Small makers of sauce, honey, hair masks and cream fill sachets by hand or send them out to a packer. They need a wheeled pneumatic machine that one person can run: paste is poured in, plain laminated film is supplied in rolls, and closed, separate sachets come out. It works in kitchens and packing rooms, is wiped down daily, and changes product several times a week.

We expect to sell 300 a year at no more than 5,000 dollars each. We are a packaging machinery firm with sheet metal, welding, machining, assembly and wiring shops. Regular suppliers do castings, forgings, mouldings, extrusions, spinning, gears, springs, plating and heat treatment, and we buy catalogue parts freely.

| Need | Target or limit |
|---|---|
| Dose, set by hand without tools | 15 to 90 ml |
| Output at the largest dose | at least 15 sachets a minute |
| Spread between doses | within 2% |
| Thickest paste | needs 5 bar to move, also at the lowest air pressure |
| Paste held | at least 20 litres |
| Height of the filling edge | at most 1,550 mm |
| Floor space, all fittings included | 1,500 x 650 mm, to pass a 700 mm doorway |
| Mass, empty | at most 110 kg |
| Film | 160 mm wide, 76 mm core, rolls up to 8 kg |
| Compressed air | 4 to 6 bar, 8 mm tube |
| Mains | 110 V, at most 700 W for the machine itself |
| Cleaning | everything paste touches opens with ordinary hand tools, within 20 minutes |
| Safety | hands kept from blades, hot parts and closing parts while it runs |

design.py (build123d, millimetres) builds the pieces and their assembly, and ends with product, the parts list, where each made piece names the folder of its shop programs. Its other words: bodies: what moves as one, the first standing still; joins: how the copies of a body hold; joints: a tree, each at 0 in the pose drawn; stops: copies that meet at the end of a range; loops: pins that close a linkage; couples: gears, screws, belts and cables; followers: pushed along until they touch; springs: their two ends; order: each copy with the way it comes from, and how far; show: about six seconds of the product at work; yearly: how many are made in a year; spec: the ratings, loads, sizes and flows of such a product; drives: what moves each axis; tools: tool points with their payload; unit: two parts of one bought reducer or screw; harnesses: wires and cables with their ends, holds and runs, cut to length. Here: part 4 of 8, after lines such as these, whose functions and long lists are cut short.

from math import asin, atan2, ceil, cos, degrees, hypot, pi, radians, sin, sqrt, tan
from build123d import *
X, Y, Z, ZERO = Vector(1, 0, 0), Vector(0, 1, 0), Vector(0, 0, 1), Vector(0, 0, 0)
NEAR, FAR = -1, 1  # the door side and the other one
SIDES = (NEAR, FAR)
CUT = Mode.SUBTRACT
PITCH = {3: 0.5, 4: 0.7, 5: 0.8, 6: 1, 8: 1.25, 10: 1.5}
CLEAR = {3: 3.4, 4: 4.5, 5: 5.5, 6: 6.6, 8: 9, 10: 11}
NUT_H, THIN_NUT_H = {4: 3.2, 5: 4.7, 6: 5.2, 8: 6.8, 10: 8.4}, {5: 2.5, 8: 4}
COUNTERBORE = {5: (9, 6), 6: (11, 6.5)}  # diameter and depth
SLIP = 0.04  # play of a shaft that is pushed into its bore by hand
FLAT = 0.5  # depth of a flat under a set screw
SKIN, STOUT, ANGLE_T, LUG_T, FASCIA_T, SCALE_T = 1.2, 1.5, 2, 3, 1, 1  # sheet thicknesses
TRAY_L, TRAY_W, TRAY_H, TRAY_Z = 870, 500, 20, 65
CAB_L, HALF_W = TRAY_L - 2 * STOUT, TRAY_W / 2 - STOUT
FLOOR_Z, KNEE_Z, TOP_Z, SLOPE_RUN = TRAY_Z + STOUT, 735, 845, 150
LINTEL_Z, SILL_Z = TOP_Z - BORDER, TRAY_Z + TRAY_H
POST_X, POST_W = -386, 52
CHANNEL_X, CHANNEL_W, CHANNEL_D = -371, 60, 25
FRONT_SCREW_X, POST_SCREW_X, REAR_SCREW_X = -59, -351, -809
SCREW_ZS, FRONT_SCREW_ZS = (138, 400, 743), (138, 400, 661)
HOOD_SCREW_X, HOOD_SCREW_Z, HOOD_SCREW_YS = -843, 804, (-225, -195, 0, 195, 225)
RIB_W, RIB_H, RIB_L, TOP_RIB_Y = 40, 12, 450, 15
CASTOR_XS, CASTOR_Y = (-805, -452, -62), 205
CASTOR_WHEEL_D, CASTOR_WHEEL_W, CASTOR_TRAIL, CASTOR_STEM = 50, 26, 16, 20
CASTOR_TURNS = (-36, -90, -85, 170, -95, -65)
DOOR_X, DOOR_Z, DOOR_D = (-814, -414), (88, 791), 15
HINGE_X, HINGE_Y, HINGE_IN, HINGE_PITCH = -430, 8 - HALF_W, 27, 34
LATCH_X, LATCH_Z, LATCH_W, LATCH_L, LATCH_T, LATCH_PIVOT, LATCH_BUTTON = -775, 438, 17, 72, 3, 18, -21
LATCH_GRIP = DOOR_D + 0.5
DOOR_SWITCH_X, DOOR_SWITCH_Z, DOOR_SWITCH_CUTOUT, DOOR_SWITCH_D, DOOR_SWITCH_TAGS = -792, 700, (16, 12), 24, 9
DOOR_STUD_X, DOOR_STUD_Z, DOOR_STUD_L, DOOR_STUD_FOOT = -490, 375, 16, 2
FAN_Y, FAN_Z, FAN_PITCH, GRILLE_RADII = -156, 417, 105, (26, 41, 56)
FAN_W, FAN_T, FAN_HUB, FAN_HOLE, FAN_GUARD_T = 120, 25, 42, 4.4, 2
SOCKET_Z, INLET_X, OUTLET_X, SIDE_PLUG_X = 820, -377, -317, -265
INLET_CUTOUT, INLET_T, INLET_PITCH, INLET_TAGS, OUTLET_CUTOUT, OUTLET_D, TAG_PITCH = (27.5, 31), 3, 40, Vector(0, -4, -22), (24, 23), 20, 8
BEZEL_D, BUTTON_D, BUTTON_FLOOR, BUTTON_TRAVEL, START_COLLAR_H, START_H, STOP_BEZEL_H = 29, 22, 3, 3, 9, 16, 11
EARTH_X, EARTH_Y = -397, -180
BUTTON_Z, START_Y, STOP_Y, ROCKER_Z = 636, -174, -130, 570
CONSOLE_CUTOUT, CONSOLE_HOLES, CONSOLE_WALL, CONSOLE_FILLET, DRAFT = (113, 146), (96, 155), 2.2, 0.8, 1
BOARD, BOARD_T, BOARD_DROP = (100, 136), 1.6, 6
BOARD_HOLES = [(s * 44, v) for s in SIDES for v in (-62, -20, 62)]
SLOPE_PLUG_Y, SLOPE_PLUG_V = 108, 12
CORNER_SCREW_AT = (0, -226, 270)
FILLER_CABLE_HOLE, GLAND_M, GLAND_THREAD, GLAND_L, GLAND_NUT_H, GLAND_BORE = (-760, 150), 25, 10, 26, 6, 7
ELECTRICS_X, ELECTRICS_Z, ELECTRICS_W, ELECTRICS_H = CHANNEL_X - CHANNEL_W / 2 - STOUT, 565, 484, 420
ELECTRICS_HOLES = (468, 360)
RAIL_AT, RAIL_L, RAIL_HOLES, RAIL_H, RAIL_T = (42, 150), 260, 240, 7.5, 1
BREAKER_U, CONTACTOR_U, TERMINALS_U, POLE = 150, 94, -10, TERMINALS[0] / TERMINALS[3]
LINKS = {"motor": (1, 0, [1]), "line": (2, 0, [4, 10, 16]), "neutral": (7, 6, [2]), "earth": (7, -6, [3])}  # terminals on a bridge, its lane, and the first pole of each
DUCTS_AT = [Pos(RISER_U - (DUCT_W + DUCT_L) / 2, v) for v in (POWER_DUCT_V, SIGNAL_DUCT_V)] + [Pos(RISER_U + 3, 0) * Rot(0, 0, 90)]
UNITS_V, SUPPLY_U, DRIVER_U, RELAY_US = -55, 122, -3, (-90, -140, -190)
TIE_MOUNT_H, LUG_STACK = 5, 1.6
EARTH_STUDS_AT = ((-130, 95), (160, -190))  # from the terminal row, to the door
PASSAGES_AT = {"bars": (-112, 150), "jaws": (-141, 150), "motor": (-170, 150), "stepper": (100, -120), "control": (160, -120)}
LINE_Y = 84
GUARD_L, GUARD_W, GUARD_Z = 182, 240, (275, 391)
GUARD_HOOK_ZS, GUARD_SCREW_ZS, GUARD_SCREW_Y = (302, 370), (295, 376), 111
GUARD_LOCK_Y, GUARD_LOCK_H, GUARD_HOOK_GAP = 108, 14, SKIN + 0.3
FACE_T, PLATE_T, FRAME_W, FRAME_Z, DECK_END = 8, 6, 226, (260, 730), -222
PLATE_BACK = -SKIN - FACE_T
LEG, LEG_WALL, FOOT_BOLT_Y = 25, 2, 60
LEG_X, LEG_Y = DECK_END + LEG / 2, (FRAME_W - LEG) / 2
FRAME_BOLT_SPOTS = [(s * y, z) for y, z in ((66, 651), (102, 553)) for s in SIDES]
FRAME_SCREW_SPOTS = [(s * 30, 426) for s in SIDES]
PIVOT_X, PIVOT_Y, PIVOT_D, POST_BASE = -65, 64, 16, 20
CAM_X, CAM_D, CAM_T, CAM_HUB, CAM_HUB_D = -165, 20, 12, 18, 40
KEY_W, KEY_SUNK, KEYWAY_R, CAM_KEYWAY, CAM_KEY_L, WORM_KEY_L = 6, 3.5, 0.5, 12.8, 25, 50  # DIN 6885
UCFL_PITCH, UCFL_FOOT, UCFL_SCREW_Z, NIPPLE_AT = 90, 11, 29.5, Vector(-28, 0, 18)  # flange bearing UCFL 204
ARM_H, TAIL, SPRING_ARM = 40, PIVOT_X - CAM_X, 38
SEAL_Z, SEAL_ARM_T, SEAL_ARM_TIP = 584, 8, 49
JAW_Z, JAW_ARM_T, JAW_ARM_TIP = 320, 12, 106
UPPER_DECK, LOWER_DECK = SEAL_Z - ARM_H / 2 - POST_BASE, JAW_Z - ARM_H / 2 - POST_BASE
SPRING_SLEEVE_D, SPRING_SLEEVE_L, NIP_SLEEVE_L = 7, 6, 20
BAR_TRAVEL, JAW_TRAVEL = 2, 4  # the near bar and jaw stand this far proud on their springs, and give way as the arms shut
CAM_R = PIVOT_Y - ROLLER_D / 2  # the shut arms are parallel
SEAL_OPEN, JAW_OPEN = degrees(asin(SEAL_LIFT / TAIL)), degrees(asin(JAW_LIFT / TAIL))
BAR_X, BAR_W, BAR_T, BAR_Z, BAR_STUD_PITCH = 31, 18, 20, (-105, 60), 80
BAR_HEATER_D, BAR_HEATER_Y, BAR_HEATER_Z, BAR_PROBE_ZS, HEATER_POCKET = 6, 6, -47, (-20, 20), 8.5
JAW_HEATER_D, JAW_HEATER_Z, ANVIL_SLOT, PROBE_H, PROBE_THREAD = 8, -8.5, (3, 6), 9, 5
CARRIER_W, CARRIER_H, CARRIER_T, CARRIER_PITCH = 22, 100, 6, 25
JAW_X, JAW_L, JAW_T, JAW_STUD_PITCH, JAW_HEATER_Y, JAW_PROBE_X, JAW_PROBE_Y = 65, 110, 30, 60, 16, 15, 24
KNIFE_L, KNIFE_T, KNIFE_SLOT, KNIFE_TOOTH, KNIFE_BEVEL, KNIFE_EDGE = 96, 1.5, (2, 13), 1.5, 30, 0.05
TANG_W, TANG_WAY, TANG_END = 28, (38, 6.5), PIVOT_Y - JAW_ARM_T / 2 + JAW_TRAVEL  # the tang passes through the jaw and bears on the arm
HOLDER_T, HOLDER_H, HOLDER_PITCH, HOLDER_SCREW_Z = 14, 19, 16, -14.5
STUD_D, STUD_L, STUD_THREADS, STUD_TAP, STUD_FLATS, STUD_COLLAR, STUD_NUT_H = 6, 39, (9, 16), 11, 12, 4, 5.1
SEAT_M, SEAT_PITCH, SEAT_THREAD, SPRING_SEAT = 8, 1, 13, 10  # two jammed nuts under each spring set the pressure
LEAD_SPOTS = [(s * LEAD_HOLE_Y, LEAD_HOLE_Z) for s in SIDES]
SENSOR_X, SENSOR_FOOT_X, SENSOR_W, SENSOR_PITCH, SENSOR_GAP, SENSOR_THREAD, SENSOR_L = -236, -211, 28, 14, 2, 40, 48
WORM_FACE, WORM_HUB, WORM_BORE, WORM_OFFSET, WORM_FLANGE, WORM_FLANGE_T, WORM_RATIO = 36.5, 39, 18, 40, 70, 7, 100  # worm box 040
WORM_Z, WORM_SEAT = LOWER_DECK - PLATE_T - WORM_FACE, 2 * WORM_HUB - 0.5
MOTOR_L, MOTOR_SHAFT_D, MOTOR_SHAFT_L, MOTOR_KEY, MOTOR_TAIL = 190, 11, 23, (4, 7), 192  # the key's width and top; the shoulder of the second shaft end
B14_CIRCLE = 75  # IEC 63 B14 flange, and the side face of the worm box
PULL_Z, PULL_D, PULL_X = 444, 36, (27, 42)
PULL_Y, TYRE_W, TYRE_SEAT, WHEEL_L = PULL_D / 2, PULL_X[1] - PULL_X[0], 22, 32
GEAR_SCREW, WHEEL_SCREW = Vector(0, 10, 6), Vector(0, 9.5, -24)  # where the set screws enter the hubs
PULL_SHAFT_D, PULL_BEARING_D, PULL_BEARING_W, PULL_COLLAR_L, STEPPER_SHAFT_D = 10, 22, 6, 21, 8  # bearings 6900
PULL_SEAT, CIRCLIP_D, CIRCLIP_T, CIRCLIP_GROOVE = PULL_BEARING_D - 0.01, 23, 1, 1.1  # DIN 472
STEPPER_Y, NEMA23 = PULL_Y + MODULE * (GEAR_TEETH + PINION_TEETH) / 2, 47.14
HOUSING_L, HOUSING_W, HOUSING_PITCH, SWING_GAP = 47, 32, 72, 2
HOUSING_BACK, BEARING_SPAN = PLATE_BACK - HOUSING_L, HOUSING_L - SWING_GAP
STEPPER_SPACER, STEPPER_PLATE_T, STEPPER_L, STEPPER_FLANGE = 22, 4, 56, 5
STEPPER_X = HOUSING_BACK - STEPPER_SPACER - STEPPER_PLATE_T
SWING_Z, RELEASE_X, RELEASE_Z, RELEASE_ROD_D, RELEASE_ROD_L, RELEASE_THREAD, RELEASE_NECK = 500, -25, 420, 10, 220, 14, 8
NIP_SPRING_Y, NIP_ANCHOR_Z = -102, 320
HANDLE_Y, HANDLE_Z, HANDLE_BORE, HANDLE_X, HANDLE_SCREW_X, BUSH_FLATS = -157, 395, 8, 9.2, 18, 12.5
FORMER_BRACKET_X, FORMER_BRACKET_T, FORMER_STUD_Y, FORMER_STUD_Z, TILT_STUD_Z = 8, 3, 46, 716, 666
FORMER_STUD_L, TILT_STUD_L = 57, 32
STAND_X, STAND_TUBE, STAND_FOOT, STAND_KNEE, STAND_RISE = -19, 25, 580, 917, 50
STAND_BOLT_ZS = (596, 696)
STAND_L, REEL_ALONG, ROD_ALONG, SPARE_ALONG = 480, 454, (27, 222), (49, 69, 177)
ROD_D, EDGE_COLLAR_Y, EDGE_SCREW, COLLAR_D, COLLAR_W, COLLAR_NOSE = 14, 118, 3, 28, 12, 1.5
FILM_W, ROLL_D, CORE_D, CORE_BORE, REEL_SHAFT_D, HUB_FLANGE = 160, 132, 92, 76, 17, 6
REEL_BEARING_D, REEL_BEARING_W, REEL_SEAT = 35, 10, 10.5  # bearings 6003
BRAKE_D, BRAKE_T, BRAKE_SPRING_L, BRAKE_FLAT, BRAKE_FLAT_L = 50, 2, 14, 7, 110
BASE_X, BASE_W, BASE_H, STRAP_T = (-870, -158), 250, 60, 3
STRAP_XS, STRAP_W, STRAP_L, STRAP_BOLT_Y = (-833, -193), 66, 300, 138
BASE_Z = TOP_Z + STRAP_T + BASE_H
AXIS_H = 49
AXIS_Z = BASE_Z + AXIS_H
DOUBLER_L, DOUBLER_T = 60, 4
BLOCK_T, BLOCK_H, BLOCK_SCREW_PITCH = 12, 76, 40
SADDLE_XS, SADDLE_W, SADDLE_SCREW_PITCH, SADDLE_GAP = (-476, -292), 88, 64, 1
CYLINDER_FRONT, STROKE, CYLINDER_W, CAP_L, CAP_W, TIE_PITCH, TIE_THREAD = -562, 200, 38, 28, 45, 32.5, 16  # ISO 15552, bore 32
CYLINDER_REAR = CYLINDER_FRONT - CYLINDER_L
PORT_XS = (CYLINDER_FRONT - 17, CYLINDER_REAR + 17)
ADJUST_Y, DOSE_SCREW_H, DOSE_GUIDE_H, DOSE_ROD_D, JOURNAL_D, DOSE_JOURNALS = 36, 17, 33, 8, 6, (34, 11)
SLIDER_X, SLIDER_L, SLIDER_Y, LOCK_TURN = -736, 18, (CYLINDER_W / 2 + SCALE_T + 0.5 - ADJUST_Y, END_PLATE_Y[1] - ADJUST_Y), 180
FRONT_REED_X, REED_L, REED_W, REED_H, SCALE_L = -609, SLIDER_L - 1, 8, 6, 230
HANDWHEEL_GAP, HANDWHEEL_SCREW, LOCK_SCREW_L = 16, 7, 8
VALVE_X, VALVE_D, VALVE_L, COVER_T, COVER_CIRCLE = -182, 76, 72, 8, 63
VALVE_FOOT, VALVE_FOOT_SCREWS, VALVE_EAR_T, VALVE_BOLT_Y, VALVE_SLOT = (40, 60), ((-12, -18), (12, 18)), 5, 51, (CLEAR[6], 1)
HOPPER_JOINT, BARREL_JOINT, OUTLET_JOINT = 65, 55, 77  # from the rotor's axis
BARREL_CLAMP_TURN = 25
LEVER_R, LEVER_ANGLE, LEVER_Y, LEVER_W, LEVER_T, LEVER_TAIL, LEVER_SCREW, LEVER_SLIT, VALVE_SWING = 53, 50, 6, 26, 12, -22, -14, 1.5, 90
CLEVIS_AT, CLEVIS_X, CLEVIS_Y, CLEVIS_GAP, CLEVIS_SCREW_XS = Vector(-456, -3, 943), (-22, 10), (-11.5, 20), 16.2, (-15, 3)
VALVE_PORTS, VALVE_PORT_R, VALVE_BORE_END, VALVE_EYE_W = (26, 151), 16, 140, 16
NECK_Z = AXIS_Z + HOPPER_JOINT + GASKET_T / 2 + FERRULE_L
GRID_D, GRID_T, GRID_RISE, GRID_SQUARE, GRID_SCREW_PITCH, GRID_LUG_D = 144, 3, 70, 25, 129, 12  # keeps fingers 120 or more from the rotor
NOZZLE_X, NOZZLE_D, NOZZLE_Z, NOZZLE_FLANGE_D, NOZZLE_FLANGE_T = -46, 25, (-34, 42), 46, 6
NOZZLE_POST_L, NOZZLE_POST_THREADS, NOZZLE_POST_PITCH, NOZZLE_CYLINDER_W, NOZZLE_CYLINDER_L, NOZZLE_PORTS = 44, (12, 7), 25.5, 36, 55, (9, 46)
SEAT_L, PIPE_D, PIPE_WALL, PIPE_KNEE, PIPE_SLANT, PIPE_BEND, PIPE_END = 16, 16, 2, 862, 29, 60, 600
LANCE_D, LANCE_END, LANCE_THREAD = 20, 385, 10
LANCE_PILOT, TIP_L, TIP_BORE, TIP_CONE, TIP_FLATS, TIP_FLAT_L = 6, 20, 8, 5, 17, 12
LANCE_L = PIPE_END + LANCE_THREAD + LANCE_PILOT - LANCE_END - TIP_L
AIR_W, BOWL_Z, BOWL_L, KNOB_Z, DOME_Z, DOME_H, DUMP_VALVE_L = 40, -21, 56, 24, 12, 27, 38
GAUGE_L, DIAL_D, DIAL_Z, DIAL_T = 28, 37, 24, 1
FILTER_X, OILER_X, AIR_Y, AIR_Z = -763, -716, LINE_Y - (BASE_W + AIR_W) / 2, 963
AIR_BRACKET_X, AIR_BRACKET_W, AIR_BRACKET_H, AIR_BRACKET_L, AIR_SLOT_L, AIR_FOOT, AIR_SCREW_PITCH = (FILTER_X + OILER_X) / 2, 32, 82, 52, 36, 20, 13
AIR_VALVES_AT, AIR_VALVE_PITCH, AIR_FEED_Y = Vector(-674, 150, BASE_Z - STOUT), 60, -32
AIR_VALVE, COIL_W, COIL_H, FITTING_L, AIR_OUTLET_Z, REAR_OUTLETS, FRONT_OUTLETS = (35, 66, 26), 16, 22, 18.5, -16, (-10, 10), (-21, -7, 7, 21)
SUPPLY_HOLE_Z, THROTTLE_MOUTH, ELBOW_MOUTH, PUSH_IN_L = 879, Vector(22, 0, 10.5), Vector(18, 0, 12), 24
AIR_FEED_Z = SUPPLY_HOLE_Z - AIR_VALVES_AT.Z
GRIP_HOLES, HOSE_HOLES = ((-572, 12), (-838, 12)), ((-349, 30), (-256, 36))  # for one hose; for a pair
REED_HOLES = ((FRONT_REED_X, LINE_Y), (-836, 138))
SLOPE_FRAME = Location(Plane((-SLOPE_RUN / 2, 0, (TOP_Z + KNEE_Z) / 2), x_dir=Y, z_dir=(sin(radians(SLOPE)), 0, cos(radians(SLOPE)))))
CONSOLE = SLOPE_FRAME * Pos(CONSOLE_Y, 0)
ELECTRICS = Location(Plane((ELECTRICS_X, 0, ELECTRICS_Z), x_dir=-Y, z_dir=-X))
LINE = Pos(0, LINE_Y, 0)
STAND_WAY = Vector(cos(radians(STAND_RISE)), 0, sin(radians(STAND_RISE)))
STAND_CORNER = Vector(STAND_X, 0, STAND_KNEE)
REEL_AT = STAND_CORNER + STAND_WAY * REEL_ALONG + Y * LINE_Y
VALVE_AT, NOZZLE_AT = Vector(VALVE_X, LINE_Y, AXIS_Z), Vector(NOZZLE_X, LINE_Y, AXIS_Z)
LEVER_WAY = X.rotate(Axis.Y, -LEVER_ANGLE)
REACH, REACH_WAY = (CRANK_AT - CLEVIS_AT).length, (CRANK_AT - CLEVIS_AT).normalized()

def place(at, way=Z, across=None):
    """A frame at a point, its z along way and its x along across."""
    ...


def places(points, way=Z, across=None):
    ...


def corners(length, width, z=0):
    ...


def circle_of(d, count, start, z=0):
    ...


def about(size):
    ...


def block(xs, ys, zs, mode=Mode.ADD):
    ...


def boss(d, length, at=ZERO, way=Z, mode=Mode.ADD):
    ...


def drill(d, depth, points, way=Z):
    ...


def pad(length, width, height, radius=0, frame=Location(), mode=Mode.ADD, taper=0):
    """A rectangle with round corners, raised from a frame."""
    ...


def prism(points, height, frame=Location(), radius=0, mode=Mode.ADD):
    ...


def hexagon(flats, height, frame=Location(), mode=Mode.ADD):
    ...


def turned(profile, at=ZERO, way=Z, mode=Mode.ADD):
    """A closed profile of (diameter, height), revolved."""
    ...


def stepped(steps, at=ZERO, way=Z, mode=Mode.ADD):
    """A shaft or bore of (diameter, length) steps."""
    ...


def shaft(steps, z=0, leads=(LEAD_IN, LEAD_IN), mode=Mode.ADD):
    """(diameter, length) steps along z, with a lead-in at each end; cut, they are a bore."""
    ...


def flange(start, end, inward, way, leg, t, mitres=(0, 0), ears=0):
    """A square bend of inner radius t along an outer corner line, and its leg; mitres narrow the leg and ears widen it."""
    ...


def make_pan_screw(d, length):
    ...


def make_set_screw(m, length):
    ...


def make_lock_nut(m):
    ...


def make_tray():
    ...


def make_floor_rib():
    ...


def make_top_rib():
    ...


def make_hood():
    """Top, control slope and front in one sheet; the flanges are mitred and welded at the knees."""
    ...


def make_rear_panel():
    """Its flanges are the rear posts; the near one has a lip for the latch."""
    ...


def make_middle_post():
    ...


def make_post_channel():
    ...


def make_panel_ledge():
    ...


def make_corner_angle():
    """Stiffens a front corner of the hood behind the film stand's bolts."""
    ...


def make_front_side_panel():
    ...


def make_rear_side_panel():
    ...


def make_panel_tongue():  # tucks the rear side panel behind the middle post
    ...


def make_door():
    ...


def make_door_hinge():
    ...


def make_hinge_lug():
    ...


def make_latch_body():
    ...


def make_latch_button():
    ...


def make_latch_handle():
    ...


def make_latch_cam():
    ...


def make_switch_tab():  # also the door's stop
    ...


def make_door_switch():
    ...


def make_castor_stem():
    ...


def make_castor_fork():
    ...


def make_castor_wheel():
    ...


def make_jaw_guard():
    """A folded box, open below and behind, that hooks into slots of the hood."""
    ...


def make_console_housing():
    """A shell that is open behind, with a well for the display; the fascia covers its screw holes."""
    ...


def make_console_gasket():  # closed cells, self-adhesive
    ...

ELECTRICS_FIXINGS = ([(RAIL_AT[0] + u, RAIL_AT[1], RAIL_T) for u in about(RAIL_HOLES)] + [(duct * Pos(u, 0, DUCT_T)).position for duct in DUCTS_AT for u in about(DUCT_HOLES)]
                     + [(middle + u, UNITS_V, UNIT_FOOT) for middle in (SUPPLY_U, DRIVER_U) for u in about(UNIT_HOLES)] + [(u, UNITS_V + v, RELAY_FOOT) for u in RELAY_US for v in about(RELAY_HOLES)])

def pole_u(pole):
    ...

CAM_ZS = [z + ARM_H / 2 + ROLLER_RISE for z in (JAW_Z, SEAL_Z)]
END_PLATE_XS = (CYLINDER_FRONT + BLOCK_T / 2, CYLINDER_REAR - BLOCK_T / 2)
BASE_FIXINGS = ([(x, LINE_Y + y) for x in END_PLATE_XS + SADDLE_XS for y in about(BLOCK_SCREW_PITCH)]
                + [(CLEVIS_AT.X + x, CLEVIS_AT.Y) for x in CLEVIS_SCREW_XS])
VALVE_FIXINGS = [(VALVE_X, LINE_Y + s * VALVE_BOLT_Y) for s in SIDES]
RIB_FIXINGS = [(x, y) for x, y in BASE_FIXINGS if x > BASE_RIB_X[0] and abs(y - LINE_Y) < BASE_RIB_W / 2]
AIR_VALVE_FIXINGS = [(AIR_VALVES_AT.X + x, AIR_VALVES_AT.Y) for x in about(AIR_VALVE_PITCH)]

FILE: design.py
def make_fill_lance():
    """A plain mouth leads it onto the pipe before the thread starts."""
    with BuildPart() as lance:
        boss(LANCE_D, LANCE_L)
        shaft([(PIPE_D - 1, LANCE_L - LANCE_PILOT - LANCE_THREAD - 2), (PIPE_D, LANCE_THREAD + 2), (PIPE_D + 0.5, LANCE_PILOT)], leads=(0, 1), mode=CUT)
    return lance.part


def make_lance_tip():
    """Its narrow mouth holds the paste between doses; the flats take a spanner."""
    with BuildPart() as tip:
        shaft([(LANCE_D, TIP_L)], leads=(TIP_CONE, 0))
        shaft([(TIP_BORE, TIP_L)], leads=(0, (PIPE_D - 1 - TIP_BORE) / 2), mode=CUT)
        for s in SIDES:
            block((s * TIP_FLATS / 2, s * LANCE_D), about(LANCE_D), (0, TIP_FLAT_L), CUT)
    return tip.part


# ---------------------------------------------------------------- filler: air

def make_air_bracket():
    """An angle on the base's edge, which is its origin."""
    with BuildPart() as bracket:
        block(about(AIR_BRACKET_W), (2 * ANGLE_T, AIR_BRACKET_L), (0, ANGLE_T))
        flange(*[X * x for x in about(AIR_BRACKET_W)], Y, Z, AIR_BRACKET_H, ANGLE_T)
        fillet(bracket.edges().filter_by(Axis.Y).group_by(Axis.Z)[-1] + bracket.edges().filter_by(Axis.Z).group_by(Axis.Y)[-1], 4)
        for x in about(AIR_SCREW_PITCH):
            pad(CLEAR[4], AIR_SLOT_L, ANGLE_T, CLEAR[4] / 2, Pos(x, AIR_BRACKET_L / 2 + ANGLE_T), CUT)
            drill(CLEAR[4], ANGLE_T, [(x, 0, z) for z in (AIR_Z - BASE_Z, AIR_BRACKET_H - 10)], Y)
    return bracket.part


def make_air_unit():
    """Filter-regulator with its knob, and lubricator; the origin is where the regulator's axis crosses the ports."""
    oiler = OILER_X - FILTER_X
    with BuildPart() as unit:
        pad(AIR_W, AIR_W, 15 - BOWL_Z, 7, Pos(0, 0, BOWL_Z))
        pad(AIR_W, AIR_W, DOME_Z - BOWL_Z, 9, Pos(oiler, 0, BOWL_Z))
        block((12, oiler - 12), (-15, AIR_W / 2), (-17, DOME_Z))
        turned([(0, 15), (36, 15), (33, KNOB_Z), (28, KNOB_Z), (28, 44), (26, 60), (23, 62), (0, 62)])
        with Locations((0, 0, 52)), PolarLocations(14.2, 12):
            Cylinder(1.5, 20, mode=CUT)
        drill(4, 10, [(oiler / 2 + x, AIR_W / 2, 0) for x in about(AIR_SCREW_PITCH)], -Y)
    return unit.part


def make_air_bowl():
    with BuildPart() as bowl:
        turned([(34, 0), (33, -40), (26, -49), (10, -50), (8, -BOWL_L), (0, -BOWL_L), (0, -47), (24, -46), (29, -39), (30, 0)])
    return bowl.part


def make_filter_element():
    with BuildPart() as element:
        stepped([(16, 16), (22, 3), (6, 12)], way=-Z)
    return element.part


def make_drain_cock():
    with BuildPart() as cock:
        stepped([(11, 5), (7, 4), (4, 6)], way=-Z)
    return cock.part


def make_sight_dome():
    with BuildPart() as dome:
        turned([(16, 0), (20, 0), (20, 8), (22, 9), (22, 22), (18, DOME_H), (0, DOME_H), (0, DOME_H - 3), (16, DOME_H - 3)])
    return dome.part


def make_drip_nozzle():
    with BuildPart() as nozzle:
        stepped([(12, 12), (4, DOME_H - 15)])
    return nozzle.part


def make_oil_knob():
    with BuildPart() as knob:
        boss(12, 8)
        with Locations((0, 0, 4)), PolarLocations(6.3, 12):
            Cylinder(0.7, 8, mode=CUT)
    return knob.part


def make_oil_tube():
    with BuildPart() as tube:
        stepped([(4, 36), (7, 6)], way=-Z)
        Hole(1)
    return tube.part


def make_gauge():
    with BuildPart() as gauge:
        turned([(0, 0), (13, 0), (13, 8), (36, 8), (41, 11), (41, GAUGE_L), (DIAL_D, GAUGE_L), (DIAL_D, DIAL_Z), (0, DIAL_Z)])
    return gauge.part


def make_gauge_dial():
    with BuildPart() as dial:
        boss(DIAL_D, DIAL_T)
        with Locations(Z * DIAL_T), PolarLocations(15, 11, -45, 297):
            Box(4, 0.6, 0.6, mode=CUT)
    return dial.part


def make_gauge_hand():
    with BuildPart() as hand:
        prism([(-5, -0.9), (14, -0.3), (14, 0.3), (-5, 0.9)], 0.5, Pos(0, 0, 0.5))
        boss(4, 1)
    return hand.part


def make_gauge_glass():
    with BuildPart() as glass:
        boss(DIAL_D, 1, way=-Z)
    return glass.part


def make_dump_valve():
    with BuildPart() as valve:
        hexagon(17, 8)
        stepped([(14, 10), (24, DUMP_VALVE_L - 14), (14, 4)])
    return valve.part


def make_push_in():
    with BuildPart() as fitting:
        hexagon(15, 9)
        stepped([(14, PUSH_IN_L - 4), (11, 2), (14, 2)])
        drill(8, 18, [(0, 0, PUSH_IN_L)], -Z)  # push-in 8
    return fitting.part


def make_air_valves():
    """Two 5/3 valves on a common feed, hung from z = 0: the rear one has two 8 outlets, the front one four of 6."""
    width, length, height = AIR_VALVE
    with BuildPart() as valves:
        block(about(AIR_VALVE_PITCH), about(20), (-38, -2))
        boss(14, -AIR_FEED_Y - FITTING_L, (0, 0, AIR_FEED_Z), -Y)
        for x in about(AIR_VALVE_PITCH):
            pad(width, length, height, 2, Pos(x, 0, -height))
            pad(width - 5, height - 4, 6, 3, place((x, length / 2, -height / 2), Y))  # cap over the spool's centring spring
            drill(4, 10, [(x, 0, 0)], -Z)
    return valves.part


def make_valve_coil():
    """The pilot head with its hand override, the coil, and the nut that holds it on the core tube."""
    with BuildPart() as coil:
        pad(COIL_W, COIL_H, 11, 2)
        boss(6, 2, (0, -COIL_H / 2, 5.5), -Y)
        pad(COIL_W - 1, COIL_H, 29, 3, Pos(0, 0, 12))
        stepped([(7, 41), (12, 6)])
        with Locations((0, 0, 44)), PolarLocations(6.5, 10):
            Cylinder(1, 6, mode=CUT)
    return coil.part


def make_valve_fitting(tube):
    with BuildPart() as fitting:
        stepped([(tube + 5, FITTING_L - 3), (tube + 2, 1.5), (tube + 5, 1.5)])
        hexagon(tube + 6, 6)
        drill(tube, 14, [Z * FITTING_L], -Z)
    return fitting.part


def make_silencer():
    with BuildPart() as silencer:
        hexagon(12, 4)
        turned([(0, 4), (11, 4), (8, 14), (0, 14)])
    return silencer.part


# ---------------------------------------------------------------- where the copies stand; a fastener's z points out of its hole

def lifted(spots, height):
    return [spot * Pos(0, 0, height) for spot in spots]


def behind(spots, grip):
    return [spot * Pos(0, 0, -grip) * FLIP for spot in spots]


def on(frames, points, way=Z):
    return [frame * place(point, way) for frame in frames for point in points]


def spread(piece, spots):
    return [spot * piece for spot in spots]


def set_screws(m, length, tips):
    return spread(make_set_screw(m, length), lifted(tips, length))


FLIP = Rot(0, 180, 0)

# Cabinet
CASTORS = [Pos(x, y, TRAY_Z) * Rot(0, 0, turn) for (x, y), turn in zip([(x, s * CASTOR_Y) for x in CASTOR_XS for s in SIDES], CASTOR_TURNS)]
CASTOR_WHEELS = on(CASTORS, [(CASTOR_TRAIL, 0, CASTOR_WHEEL_D / 2 - TRAY_Z)], Y)
CASTOR_NUTS = lifted(CASTORS, 2 * STOUT)
PANEL_SCREWS = ([place((x, s * HALF_W, z), Y * s) for s in SIDES for x, zs in ((FRONT_SCREW_X, FRONT_SCREW_ZS), (POST_SCREW_X, SCREW_ZS)) for z in zs]
                + places([(REAR_SCREW_X, HALF_W, z) for z in SCREW_ZS], Y))
HOOD_SCREWS = [place((HOOD_SCREW_X, s * HALF_W, HOOD_SCREW_Z), Y * s) for s in SIDES] + places([(-CAB_L, y, HOOD_SCREW_Z) for y in HOOD_SCREW_YS], -X)

HINGES = [Pos(HINGE_X, HINGE_Y, DOOR_Z[0] + HINGE_IN) * FLIP, Pos(HINGE_X, HINGE_Y, DOOR_Z[1] - HINGE_IN)]
HINGE_SCREWS = on(HINGES, [(0, -HALF_W - HINGE_Y, z) for z in about(HINGE_PITCH)], -Y)
LATCH = place((LATCH_X, -HALF_W, LATCH_Z), -Y, Z)
DOOR_SWITCH = place((DOOR_SWITCH_X, DOOR_D - HALF_W, DOOR_SWITCH_Z), -Y)
GUARD_SCREWS = places([(GUARD_L, LINE_Y + s * GUARD_SCREW_Y, z) for s in SIDES for z in GUARD_SCREW_ZS], X)
GUARD_LOCKS = places([(SKIN, LINE_Y + s * GUARD_LOCK_Y, GUARD_Z[0] + GUARD_LOCK_H / 2) for s in SIDES], X)

# Controls and electrics
BOARD_FRAME = CONSOLE * Pos(0, 0, -BOARD_DROP) * FLIP
BOARD_SCREWS = on([BOARD_FRAME], [(*hole, BOARD_T) for hole in BOARD_HOLES])
CONSOLE_SCREWS = on([CONSOLE], corners(*CONSOLE_HOLES, -SKIN), -Z)
BUTTONS = places([(0, y, BUTTON_Z) for y in (START_Y, STOP_Y)], X)
BUTTON_CAPS = lifted(BUTTONS, BUTTON_FLOOR + BUTTON_TRAVEL)
ROCKER = place((0, STOP_Y, ROCKER_Z), X, Z)
INLET, OUTLET = places([(x, -HALF_W, SOCKET_Z) for x in (INLET_X, OUTLET_X)], -Y)
INLET_SCREWS = on([INLET], [(x, 0, INLET_T) for x in about(INLET_PITCH)])
BOOTS = [INLET * Pos(0, 0, INLET_TAGS.Z), OUTLET * Pos(0, 0, -OUTLET_D)]
BLANKING_PLUGS = [place((SIDE_PLUG_X, -HALF_W, SOCKET_Z), -Y), SLOPE_FRAME * Pos(SLOPE_PLUG_Y, SLOPE_PLUG_V)]
FAN = place((2 * SKIN - CAB_L, FAN_Y, FAN_Z), X)
FAN_SCREWS = on([FAN], corners(FAN_PITCH, FAN_PITCH, -SKIN), -Z)
FAN_NUTS = behind(FAN_SCREWS, SKIN + FAN_T + FAN_GUARD_T)
ELECTRICS_SCREWS = on([ELECTRICS], corners(*ELECTRICS_HOLES))
DEVICE_SCREWS = on([ELECTRICS], ELECTRICS_FIXINGS)
DEVICE_NUTS = on([ELECTRICS], [(u, v, -STOUT) for u, v, _ in ELECTRICS_FIXINGS], -Z)
RAIL_TOP = ELECTRICS * Pos(0, RAIL_AT[1], RAIL_H)
LINKS_AT = {net: [RAIL_TOP * Pos(TERMINALS_U + pole_u(pole), 0) for pole in poles] for net, (_, _, poles) in LINKS.items()}
DUCTS = [ELECTRICS * duct for duct in DUCTS_AT]
SUPPLY, DRIVER, *RELAYS = on([ELECTRICS], [(u, UNITS_V) for u in (SUPPLY_U, DRIVER_U, *RELAY_US)])
PLATE_STUDS, DOOR_STUD = on([ELECTRICS], EARTH_STUDS_AT), place((DOOR_STUD_X, SKIN + DOOR_STUD_FOOT - HALF_W, DOOR_STUD_Z), Y)
EARTH_BOLTS = [*behind(PLATE_STUDS[:1], STOUT), Pos(EARTH_X, EARTH_Y, TOP_Z), *behind(PLATE_STUDS[1:], STOUT)]
EARTH_NUTS = [PLATE_STUDS[0], *behind(EARTH_BOLTS[1:2], SKIN + STOUT), PLATE_STUDS[1], DOOR_STUD]
LUG_NUTS = lifted(EARTH_NUTS, NUT_H[6] + LUG_STACK)
CABLE_GROMMETS = on([ELECTRICS], PASSAGES_AT.values())
CABLE_GLAND = place((*FILLER_CABLE_HOLE, TOP_Z - SKIN), -Z)
LEAD_GROMMETS = places([(0, LINE_Y + y, z) for y, z in LEAD_SPOTS], X)
TIES = {  # what each tie mount is stuck on, and its place; the cable runs along its x
    **{f"leg {k}": (f"Frame leg-{1 + (s == FAR)}", place((LEG_X, LINE_Y + s * (LEG_Y - LEG / 2), z), Y * -s))
       for k, (s, z) in enumerate(((NEAR, 515), (FAR, 515), (NEAR, 400), (FAR, 400), (FAR, 464)), 1)},
    "leg outside": ("Frame leg-1", place((LEG_X, LINE_Y - FRAME_W / 2, 400), -Y)),
    "deck": ("Upper deck-1", place((-40, LINE_Y, UPPER_DECK - PLATE_T), -Z, Y)),
    "jaw plate": ("Mechanism plate-1", place((PLATE_BACK, LINE_Y, 382), -X)),
    **{name: ("Electrics plate-1", place((ELECTRICS_X + STOUT, y, z), X, along)) for name, y, z, along in (
        ("motor low", 70, 385, Y), ("motor middle", 165, 500, Z), ("motor high", 165, 630, Z), ("stepper plate", 10, 445, Y),
        ("bars low", 112, 570, Z), ("bars high", 112, 635, Z), ("jaws low", 116, 500, Z), ("jaws high", 141, 635, Z), ("trunk low", -120, 545, Z), ("trunk high", -120, 690, Z))},
    **{name: ("Hood-1", place((-SKIN, y, z), -X, Z)) for name, y, z in (
        ("front inner", -72, 470), ("front outer", -94, 470), ("front high", -70, 660), ("switch high", -212, 700), ("switch low", -212, 610))},
    "mains slope": ("Hood-1", SLOPE_FRAME * place((-229, 25, -SKIN), -Z, Y)),
    "filler bend": ("Hood-1", place((-595, 45, TOP_Z - SKIN), -Z, X.rotate(Axis.Z, -55))),
    **{name: ("Hood-1", place((x, y, TOP_Z - SKIN), -Z)) for name, x, y in (
        ("mains", -250, -226), ("trunk", -285, -120), ("filler front", -255, -80), ("filler rib", -350, -55), ("filler middle", -490, -40), ("filler rear", -690, 130),
        ("fan front", -500, -180), ("fan middle", -615, -160), ("fan rear", -730, -130))},
    **{name: ("Rear panel-1", place((2 * SKIN - CAB_L, FAN_Y + 40, z), X, Z)) for name, z in (("fan high", 740), ("fan side", 645), ("fan low", 550))},
    **{name: ("Filler base-1", place((x, y, BASE_Z - STOUT), -Z)) for name, x, y in (("valve hoses", -510, 136), ("nozzle hoses", -510, 164), ("nozzle hoses front", -390, 164))},
    "base wall": ("Filler base-1", place((-660, LINE_Y + BASE_W / 2 - STOUT, 862), -Y)),
}
TIE_MOUNTS = [spot for _, spot in TIES.values()]

# Cam drive
FRAME_WASHERS = on([LINE], [(0, y, z) for y, z in FRAME_BOLT_SPOTS], X)
FRAME_SCREWS = on([LINE], [(0, y, z) for y, z in FRAME_SCREW_SPOTS], X)
FOOT_BOLTS = on([LINE], [(LEG_X, s * FOOT_BOLT_Y, TRAY_Z) for s in SIDES], -Z)
CAM_AXIS = Pos(CAM_X, LINE_Y, 0)
WORM_SCREWS = on([CAM_AXIS], circle_of(B14_CIRCLE, 4, 45, LOWER_DECK))
MOTOR = place((CAM_X - WORM_FLANGE, LINE_Y - WORM_OFFSET, WORM_Z), X)
MOTOR_BOLTS = on([MOTOR], circle_of(B14_CIRCLE, 4, 45, WORM_FLANGE_T))
MOTOR_WHEEL = MOTOR * place(Z * -MOTOR_TAIL, -Z)
CAMS = [CAM_AXIS * Pos(0, 0, z) for z in CAM_ZS]
KEY_BACKS = on(CAMS, [(CAM_D / 2 - KEY_SUNK + KEY_W, 0, -CAM_HUB / 2)], X)
BEARING_BOLTS = on([CAM_AXIS], [(0, y, UPPER_DECK + UCFL_FOOT) for y in about(UCFL_PITCH)])
BEARING_NUTS = behind(BEARING_BOLTS, UCFL_FOOT + PLATE_T)
SENSOR = place((SENSOR_X, LINE_Y, CAM_ZS[0] + CAM_T / 2), -X)
PROXIMITY = SENSOR * Pos(0, 0, SENSOR_X - CAM_X + CAM_R + SENSOR_GAP)
SENSOR_NUTS = [SENSOR] + behind([SENSOR], ANGLE_T)
SENSOR_SCREWS = on([LINE], [(SENSOR_FOOT_X, y, LOWER_DECK + ANGLE_T) for y in about(SENSOR_PITCH)])

# Sealers: near seal arm, far seal arm, near jaw arm, far jaw arm
ARMS = [Pos(PIVOT_X, LINE_Y + s * PIVOT_Y, z) * Rot(0, 0, s * swing) for z, swing in ((SEAL_Z, SEAL_OPEN), (JAW_Z, JAW_OPEN)) for s in SIDES]
PIVOT_POSTS = lifted(ARMS, -ARM_H / 2 - POST_BASE)
POST_BOLTS = behind(PIVOT_POSTS, PLATE_T)
END_WASHERS = lifted(ARMS, ARM_H / 2 + 0.2) + [CAM_AXIS * Pos(0, 0, WORM_Z - WORM_HUB) * FLIP]
ROLLER_STUDS = on(ARMS, [(-TAIL, 0, ARM_H / 2)])
SPRING_SLEEVES = on(ARMS, [(-SPRING_ARM, 0, ARM_H / 2)])
SPRING_SCREWS = lifted(SPRING_SLEEVES, SPRING_SLEEVE_L)
SPRING_EYES = [spot.position - Z * 0.8 for spot in SPRING_SCREWS]
SEAMS = [arm * Pos(x - PIVOT_X, -s * PIVOT_Y) * Rot(0, 0, 90 - 90 * s) for arm, s, x in zip(ARMS, SIDES * 2, (BAR_X, BAR_X, JAW_X, JAW_X))]
FACES = [seam * Pos(0, -travel) for seam, travel in zip(SEAMS, (BAR_TRAVEL, 0, JAW_TRAVEL, 0))]
BARS, JAWS = FACES[:2], FACES[2:]
CARRIER_Y = PIVOT_Y - SEAL_ARM_T / 2 - CARRIER_T
BAR_GAP, JAW_GAP = CARRIER_Y - BAR_T, PIVOT_Y - JAW_ARM_T / 2 - JAW_T
BAR_SPRING_L, JAW_SPRING_L = BAR_GAP + BAR_TRAVEL - SPRING_SEAT, JAW_GAP + JAW_TRAVEL - SPRING_SEAT
CARRIER_WASHERS = on(SEAMS[:2], [(0, PIVOT_Y + SEAL_ARM_T / 2, z) for z in about(CARRIER_PITCH)], Y)
BAR_STUDS, GUIDE_STUDS = (on([bar], [(0, BAR_T, z) for z in about(BAR_STUD_PITCH)], Y) for bar in BARS)
JAW_STUDS, JAW_SPACERS = (on([jaw], [(x, JAW_T, 0) for x in about(JAW_STUD_PITCH)], Y) for jaw in JAWS)
SPRING_SEATS = lifted(BAR_STUDS + JAW_STUDS, SPRING_SEAT)
SEAT_NUTS = on(SPRING_SEATS, [Z * -THIN_NUT_H[SEAT_M], ZERO], -Z)
STUD_WASHERS = lifted(BAR_STUDS, STUD_L + BAR_TRAVEL + 1) + lifted(GUIDE_STUDS, STUD_L + 1) + lifted(JAW_STUDS, STUD_L + JAW_TRAVEL + 1)
JAW_WASHERS = lifted(JAW_SPACERS, JAW_GAP + JAW_ARM_T)
BAR_HEATERS = on(BARS, [(0, BAR_HEATER_Y, BAR_HEATER_Z)])
JAW_HEATERS = [jaw * place((s * JAW_L / 2, JAW_HEATER_Y, JAW_HEATER_Z), X * -s) for jaw, s in zip(JAWS, SIDES)]
HEATER_SCREWS = on(BARS, [Y * (BAR_HEATER_Y + BAR_HEATER_D / 2)], Y) + on(JAWS, [(0, JAW_HEATER_Y + JAW_HEATER_D / 2, JAW_HEATER_Z)], Y)
LIMITS = on(BARS, [(0, BAR_T, BAR_PROBE_ZS[0])], Y) + [jaw * Pos(s * JAW_PROBE_X, JAW_PROBE_Y, JAW_T / 2) for jaw, s in zip(JAWS, SIDES)]
PROBES = [BARS[0] * place((0, BAR_T, BAR_PROBE_ZS[1]), Y), JAWS[0] * Pos(JAW_PROBE_X, JAW_PROBE_Y, JAW_T / 2)]
KNIFE_HOLDER = JAWS[0] * Pos(0, TANG_END)
KNIFE_SCREWS = on([KNIFE_HOLDER], [(x, -HOLDER_T / 2, KNIFE_T / 2) for x in about(HOLDER_PITCH)])
HOLDER_SCREWS = on([KNIFE_HOLDER], [(x, JAW_ARM_T, HOLDER_SCREW_Z) for x in about(HOLDER_PITCH)], Y)

# Film drive: the near shaft swings, the far one is driven
PULL_AXES = places([(HOUSING_BACK, LINE_Y + s * PULL_Y, PULL_Z) for s in SIDES], X)
PULL_BEARINGS = on(PULL_AXES, [ZERO, Z * (BEARING_SPAN - PULL_BEARING_W)])
CIRCLIPS = on(PULL_AXES, [Z * PULL_BEARING_W, Z * (BEARING_SPAN - PULL_BEARING_W - CIRCLIP_T)])
PULL_GEARS = behind(PULL_AXES, 0)
PULL_WHEELS = lifted(PULL_AXES, PULL_X[1] - HOUSING_BACK)
STEPPER = place((STEPPER_X, LINE_Y + STEPPER_Y, PULL_Z), X)
PINION = STEPPER * Pos(0, 0, HOUSING_BACK - STEPPER_X) * FLIP
HUB_FLATS = [hub * place((0, d / 2 - FLAT, screw.Z), Y)
             for hubs, d, screw in ((PULL_GEARS, PULL_SHAFT_D, GEAR_SCREW), ([PINION], STEPPER_SHAFT_D, GEAR_SCREW), (PULL_WHEELS, PULL_SHAFT_D, WHEEL_SCREW)) for hub in hubs]
STEPPER_SCREWS = on([STEPPER], corners(NEMA23, NEMA23, -STEPPER_FLANGE), -Z)
HOUSING_SCREWS = on([LINE], [(STEPPER_X, PULL_Y, PULL_Z + v) for v in about(HOUSING_PITCH)], -X)
SWING = place((PLATE_BACK, LINE_Y - PULL_Y, SWING_Z), -X)
NIP_ANCHOR, NIP_HOOK = (Vector(RELEASE_X, LINE_Y + NIP_SPRING_Y, z) for z in (NIP_ANCHOR_Z, RELEASE_Z))
NIP_SLEEVE = place((PLATE_BACK, NIP_ANCHOR.Y, NIP_ANCHOR_Z), -X)
HANDLE = place((0, HANDLE_Y, HANDLE_Z), X)
HANDLE_FLATS = on([HANDLE], [(0, FLAT - HANDLE_BORE / 2, z) for z in (RELEASE_X, HANDLE_SCREW_X)], -Y)

# Former
FORMER_FRONT = FORMER_BRACKET_X + FORMER_BRACKET_T
FORMER_STUDS = on([LINE], [(PLATE_BACK + FORMER_STUD_L, s * FORMER_STUD_Y, FORMER_STUD_Z) for s in SIDES], X)
FORMER_BACK_NUTS = on([LINE], [(x, s * FORMER_STUD_Y, FORMER_STUD_Z) for x in (0, FORMER_BRACKET_X - THIN_NUT_H[8]) for s in SIDES], X)
FORMER_NUTS = on([LINE], [(FORMER_FRONT, s * FORMER_STUD_Y, FORMER_STUD_Z) for s in SIDES], X)
TILT_NUTS = on([LINE], [(x, 0, TILT_STUD_Z) for x in (0, FORMER_BRACKET_X - THIN_NUT_H[5], FORMER_FRONT)], X)

# Film stand
STAND_KNEES = [Pos(STAND_X, s * (HALF_W + STAND_TUBE / 2), STAND_KNEE) for s in SIDES]
STAND_ARMS = [knee * Rot(0, 90 - STAND_RISE, 0) for knee in STAND_KNEES]
STAND_WASHERS = [place((STAND_X, s * (HALF_W + STAND_TUBE), z), Y * s) for s in SIDES for z in STAND_BOLT_ZS]
STAND_NUTS = behind(STAND_WASHERS, STAND_TUBE + SKIN + LUG_T)
GUIDE_RODS = places([STAND_CORNER + STAND_WAY * along for along in ROD_ALONG], Y)
ROD_BOLTS = [place(STAND_CORNER + STAND_WAY * along + Y * (s * (HALF_W + STAND_TUBE)), Y * s) for s in SIDES for along in ROD_ALONG]
REEL_BOLT = place(REEL_AT + Y * (HALF_W + STAND_TUBE - LINE_Y), Y)
STAND_SLEEVES = behind(STAND_WASHERS[:2] + ROD_BOLTS + STAND_WASHERS[2:], STOUT)
EDGE_COLLARS = on(GUIDE_RODS[:1], [Z * (LINE_Y + s * EDGE_COLLAR_Y) for s in SIDES])
EDGE_COLLAR_SCREWS = on(EDGE_COLLARS, [Y * (ROD_D / 2)], Y)
REEL_HUBS = [place(REEL_AT + Y * (s * FILM_W / 2), Y * s) for s in SIDES]
REEL_BEARINGS = lifted(REEL_HUBS, HUB_FLANGE - REEL_SEAT)
REEL_COLLARS = [REEL_BEARINGS[0] * Pos(0, 0, REEL_BEARING_W), REEL_HUBS[1] * Pos(0, 0, HUB_FLANGE + BRAKE_T + BRAKE_SPRING_L - COLLAR_NOSE)]
REEL_COLLAR_SCREWS = [collar * place((-r, 0, COLLAR_NOSE + COLLAR_W / 2), -X) for collar, r in zip(REEL_COLLARS, ((REEL_SHAFT_D - SLIP) / 2, BRAKE_FLAT))]

# Filler
STRAP_WASHERS = on([LINE], [(x, s * STRAP_BOLT_Y, TOP_Z + STRAP_T) for x in STRAP_XS for s in SIDES])
STRAP_NUTS = behind(STRAP_WASHERS, STRAP_T + SKIN + STOUT)
BLOCK_SCREWS = places([(*spot, BASE_Z - STOUT * (1 + (spot in RIB_FIXINGS))) for spot in BASE_FIXINGS], -Z)
DOUBLER = Pos(VALVE_X, LINE_Y, BASE_Z - 2 * STOUT - DOUBLER_T)
VALVE_SCREWS = on([Pos(VALVE_X, LINE_Y, BASE_Z + COUNTERBORE[6][1])], VALVE_FOOT_SCREWS, -Z)
VALVE_WASHERS = places([(*spot, BASE_Z + VALVE_EAR_T) for spot in VALVE_FIXINGS])
CYLINDER_ENDS = [place((CYLINDER_FRONT, LINE_Y, AXIS_Z), X), place((CYLINDER_REAR, LINE_Y, AXIS_Z), -X)]
CYLINDER_SCREWS = on(CYLINDER_ENDS, corners(TIE_PITCH, TIE_PITCH, BLOCK_T - COUNTERBORE[6][1]))
DOSING_AXIS = place((0, LINE_Y, AXIS_Z), X)
DRIVE_THROTTLES = places([(x, LINE_Y - CAP_W / 2, AXIS_Z) for x in PORT_XS], -Y, Z.rotate(Axis.Y, -5))
DOSE_SCREW = place((CYLINDER_REAR, LINE_Y + ADJUST_Y, BASE_Z + DOSE_SCREW_H), X)
HANDWHEEL = place(DOSE_SCREW.position - X * HANDWHEEL_GAP, -X)
SLIDER = Pos(SLIDER_X, LINE_Y + ADJUST_Y, BASE_Z + DOSE_SCREW_H)
DOSE_LOCK = SLIDER * place((0, DOSE_ROD_D / 2 + PITCH[4] * LOCK_TURN / 360, DOSE_GUIDE_H - DOSE_SCREW_H), Y)
GUIDE_SCREW = place((END_PLATE_XS[1], LINE_Y + ADJUST_Y + (JOURNAL_D - SLIP) / 2, BASE_Z + DOSE_GUIDE_H), Y)
FRONT_REED = place((FRONT_REED_X, LINE_Y, AXIS_Z - CYLINDER_W / 2), -Z)
REAR_REED = SLIDER * Pos(0, SLIDER_Y[0] + REED_W / 2, AXIS_H - DOSE_SCREW_H - REED_H / 2)
SADDLE_SCREWS = on([LINE], [(x, y, BASE_Z + BLOCK_H - COUNTERBORE[5][1]) for x in SADDLE_XS for y in about(SADDLE_SCREW_PITCH)])
ROTOR = place(VALVE_AT, -Y)
COVERS = [place(VALVE_AT + Y * (s * VALVE_L / 2), Y * s, Z) for s in SIDES]
COVER_SCREWS = on(COVERS, circle_of(COVER_CIRCLE, 3, 0, COVER_T))
LEVER = place((VALVE_X, LEVER_Y + LEVER_T, AXIS_Z), -Y, LEVER_WAY)
VALVE_CYLINDER = place(CLEVIS_AT, REACH_WAY, Y.cross(REACH_WAY))
VALVE_THROTTLES = [VALVE_CYLINDER * place((-VALVE_PORT_R, 0, z), -X, Z * -s) for z, s in zip(VALVE_PORTS, SIDES)]
PASTE_JOINTS = [place(VALVE_AT + Z * HOPPER_JOINT, Z, Y.rotate(Axis.Z, 15)), place(VALVE_AT - X * BARREL_JOINT, -X, -Y.rotate(Axis.X, BARREL_CLAMP_TURN)),
                place(VALVE_AT + X * OUTLET_JOINT, -X, Y)]
CLAMP_BOWS = [spot * Rot(180, 0, 0) for spot in PASTE_JOINTS]
GRID_LUGS = [Pos(VALVE_X, LINE_Y, NECK_Z) * Rot(0, 0, turn) for turn in (0, 180)]
GRID_SCREWS = on(GRID_LUGS, [(GRID_SCREW_PITCH / 2, 0, GRID_RISE + GRID_T)])
NOZZLE = Pos(NOZZLE_AT)
NOZZLE_POSTS = on([NOZZLE], corners(NOZZLE_POST_PITCH, NOZZLE_POST_PITCH, NOZZLE_Z[1]))
NOZZLE_NUTS = behind(NOZZLE_POSTS, NOZZLE_FLANGE_T)
NOZZLE_CYLINDER = NOZZLE * Pos(0, 0, NOZZLE_Z[1] + NOZZLE_POST_L)
NOZZLE_ELBOWS = [NOZZLE_CYLINDER * place((0, NOZZLE_CYLINDER_W / 2, z), Y, (-X).rotate(Axis.Y, -dip)) for z, dip in zip(NOZZLE_PORTS, (90, 70))]
AIR_UNIT = Pos(FILTER_X, AIR_Y, AIR_Z)
OILER, GAUGE = Pos(OILER_X, AIR_Y, AIR_Z), AIR_UNIT * place(Y * (-AIR_W / 2), -Y)
AIR_PORTS = [AIR_UNIT * place(X * (-AIR_W / 2 - DUMP_VALVE_L), -X), OILER * place(X * (AIR_W / 2), X)]
BASE_SIDE = LINE_Y - BASE_W / 2
AIR_BRACKET_SCREWS = places([(AIR_BRACKET_X + x, BASE_SIDE + AIR_FOOT, BASE_Z + ANGLE_T) for x in about(AIR_SCREW_PITCH)])
AIR_SCREWS = places([(AIR_BRACKET_X + x, BASE_SIDE + ANGLE_T, AIR_Z) for x in about(AIR_SCREW_PITCH)], Y) + places([(x, y, BASE_Z) for x, y in AIR_VALVE_FIXINGS])
AIR_VALVES = [Pos(AIR_VALVES_AT + X * x) for x in about(AIR_VALVE_PITCH)]
VALVE_COILS = on(AIR_VALVES, [(x, -AIR_VALVE[1] / 2, -AIR_VALVE[2] / 2) for x in about(COIL_W + 1)], -Y)
SILENCERS = on(AIR_VALVES, [(0, y, -AIR_VALVE[2]) for y in about(40)], -Z)
LARGE_FITTINGS, SMALL_FITTINGS = ([valve * place((s * AIR_VALVE[0] / 2, y, AIR_OUTLET_Z), X * s, Z) for y in row] for valve, s, row in zip(AIR_VALVES, SIDES, (REAR_OUTLETS, FRONT_OUTLETS)))
LARGE_FITTINGS += [place(AIR_VALVES_AT + Vector(0, AIR_FEED_Y + FITTING_L, AIR_FEED_Z), -Y)]
HOSE_GROMMETS = places([(x, y, BASE_Z) for x, y in HOSE_HOLES])
REED_GROMMETS = places([(x, y, BASE_Z) for x, y in REED_HOLES])
HOSE_GRIPS = places([(x, y, BASE_Z) for x, y in GRIP_HOLES]) + [place((AIR_VALVES_AT.X, BASE_SIDE, SUPPLY_HOLE_Z), -Y)]

if __name__ == "__main__":
    skin_screw, small_screw = make_pan_screw(4.2, 9.5), make_pan_screw(2.9, 6.5)
    assembly = Compound(children=[
        Pos(-CAB_L / 2, 0, TRAY_Z) * make_tray(),  # Tray-1
        *spread(make_floor_rib(), places([(x, 0, FLOOR_Z) for x in CASTOR_XS], Z, Y)),  # Floor rib
        Location() * make_hood(),  # Hood-1
        *spread(make_top_rib(), places([(x, TOP_RIB_Y, TOP_Z - SKIN) for x in (*STRAP_XS, EARTH_X)], -Z, Y)),  # Top rib
        Pos(SKIN - CAB_L, 0, 0) * make_rear_panel(),  # Rear panel-1
        *spread(make_middle_post(), [Pos(POST_X, s * (HALF_W - SKIN / 2), FLOOR_Z + STOUT) for s in SIDES]),  # Middle post
        *spread(make_post_channel(), [place((CHANNEL_X, s * (HALF_W - SKIN), (FLOOR_Z + LINTEL_Z + 5) / 2), Y * -s, Z) for s in SIDES]),  # Post channel
        *spread(make_panel_ledge(), [Pos(0, s * (HALF_W - SKIN - STOUT / 2), 0) for s in SIDES]),  # Panel ledge
        *spread(make_corner_angle(), [place((-SKIN, s * (HALF_W - SKIN), sum(STAND_BOLT_ZS) / 2), Y * -s) for s in SIDES]),  # Corner angle
        *spread(make_front_side_panel(), [Pos(0, s * (HALF_W - SKIN / 2), 0) for s in SIDES]),  # Front side panel
        Pos(0, HALF_W - SKIN / 2, 0) * make_rear_side_panel(),  # Rear side panel-1
        place((POST_X - POST_W / 2 - 8, HALF_W - SKIN, (SILL_Z + LINTEL_Z) / 2), -Y) * make_panel_tongue(),  # Panel tongue-1
        *spread(skin_screw, PANEL_SCREWS),  # Panel screw
        *spread(skin_screw, HOOD_SCREWS),  # Hood screw
        place(CORNER_SCREW_AT, X) * small_screw,  # Corner screw-1
        place((sum(DOOR_X) / 2, -HALF_W, sum(DOOR_Z) / 2), Y, -X) * make_door(),  # Door-1

        *spread(make_door_hinge(), HINGES),  # Door hinge
        *spread(make_pan_screw(3, 6), HINGE_SCREWS),  # Hinge screw
        *spread(make_hinge_lug(), [Pos(HINGE_X, HINGE_Y, z) for z in (DOOR_Z[0] - LUG_T, DOOR_Z[1] + 1)]),  # Hinge lug
        LATCH * make_latch_body(),  # Latch body-1
        LATCH * Pos(LATCH_BUTTON, 0, LATCH_T) * make_latch_button(),  # Latch button-1
        LATCH * Pos(LATCH_PIVOT, 0) * make_latch_handle(),  # Latch handle-1
        LATCH * Pos(LATCH_PIVOT, 0, -LATCH_GRIP - 2.6) * make_latch_cam(),  # Latch cam-1
        DOOR_SWITCH * Pos(0, 0, -STOUT) * make_switch_tab(),  # Switch tab-1
        DOOR_SWITCH * make_door_switch(),  # Door switch-1
        *spread(make_castor_stem(), CASTORS),  # Castor stem
        *spread(make_castor_fork(), CASTORS),  # Castor fork
        *spread(make_castor_wheel(), CASTOR_WHEELS),  # Castor wheel
        *spread(make_lock_nut(10), CASTOR_NUTS),  # Castor nut
        Pos(0, LINE_Y, GUARD_Z[1]) * make_jaw_guard(),  # Jaw guard-1
        *spread(small_screw, GUARD_SCREWS),  # Guard screw
        *spread(skin_screw, GUARD_LOCKS),  # Guard lock screw

        CONSOLE * make_console_gasket(),  # Console gasket-1
        CONSOLE * make_console_housing(),  # Console housing-1
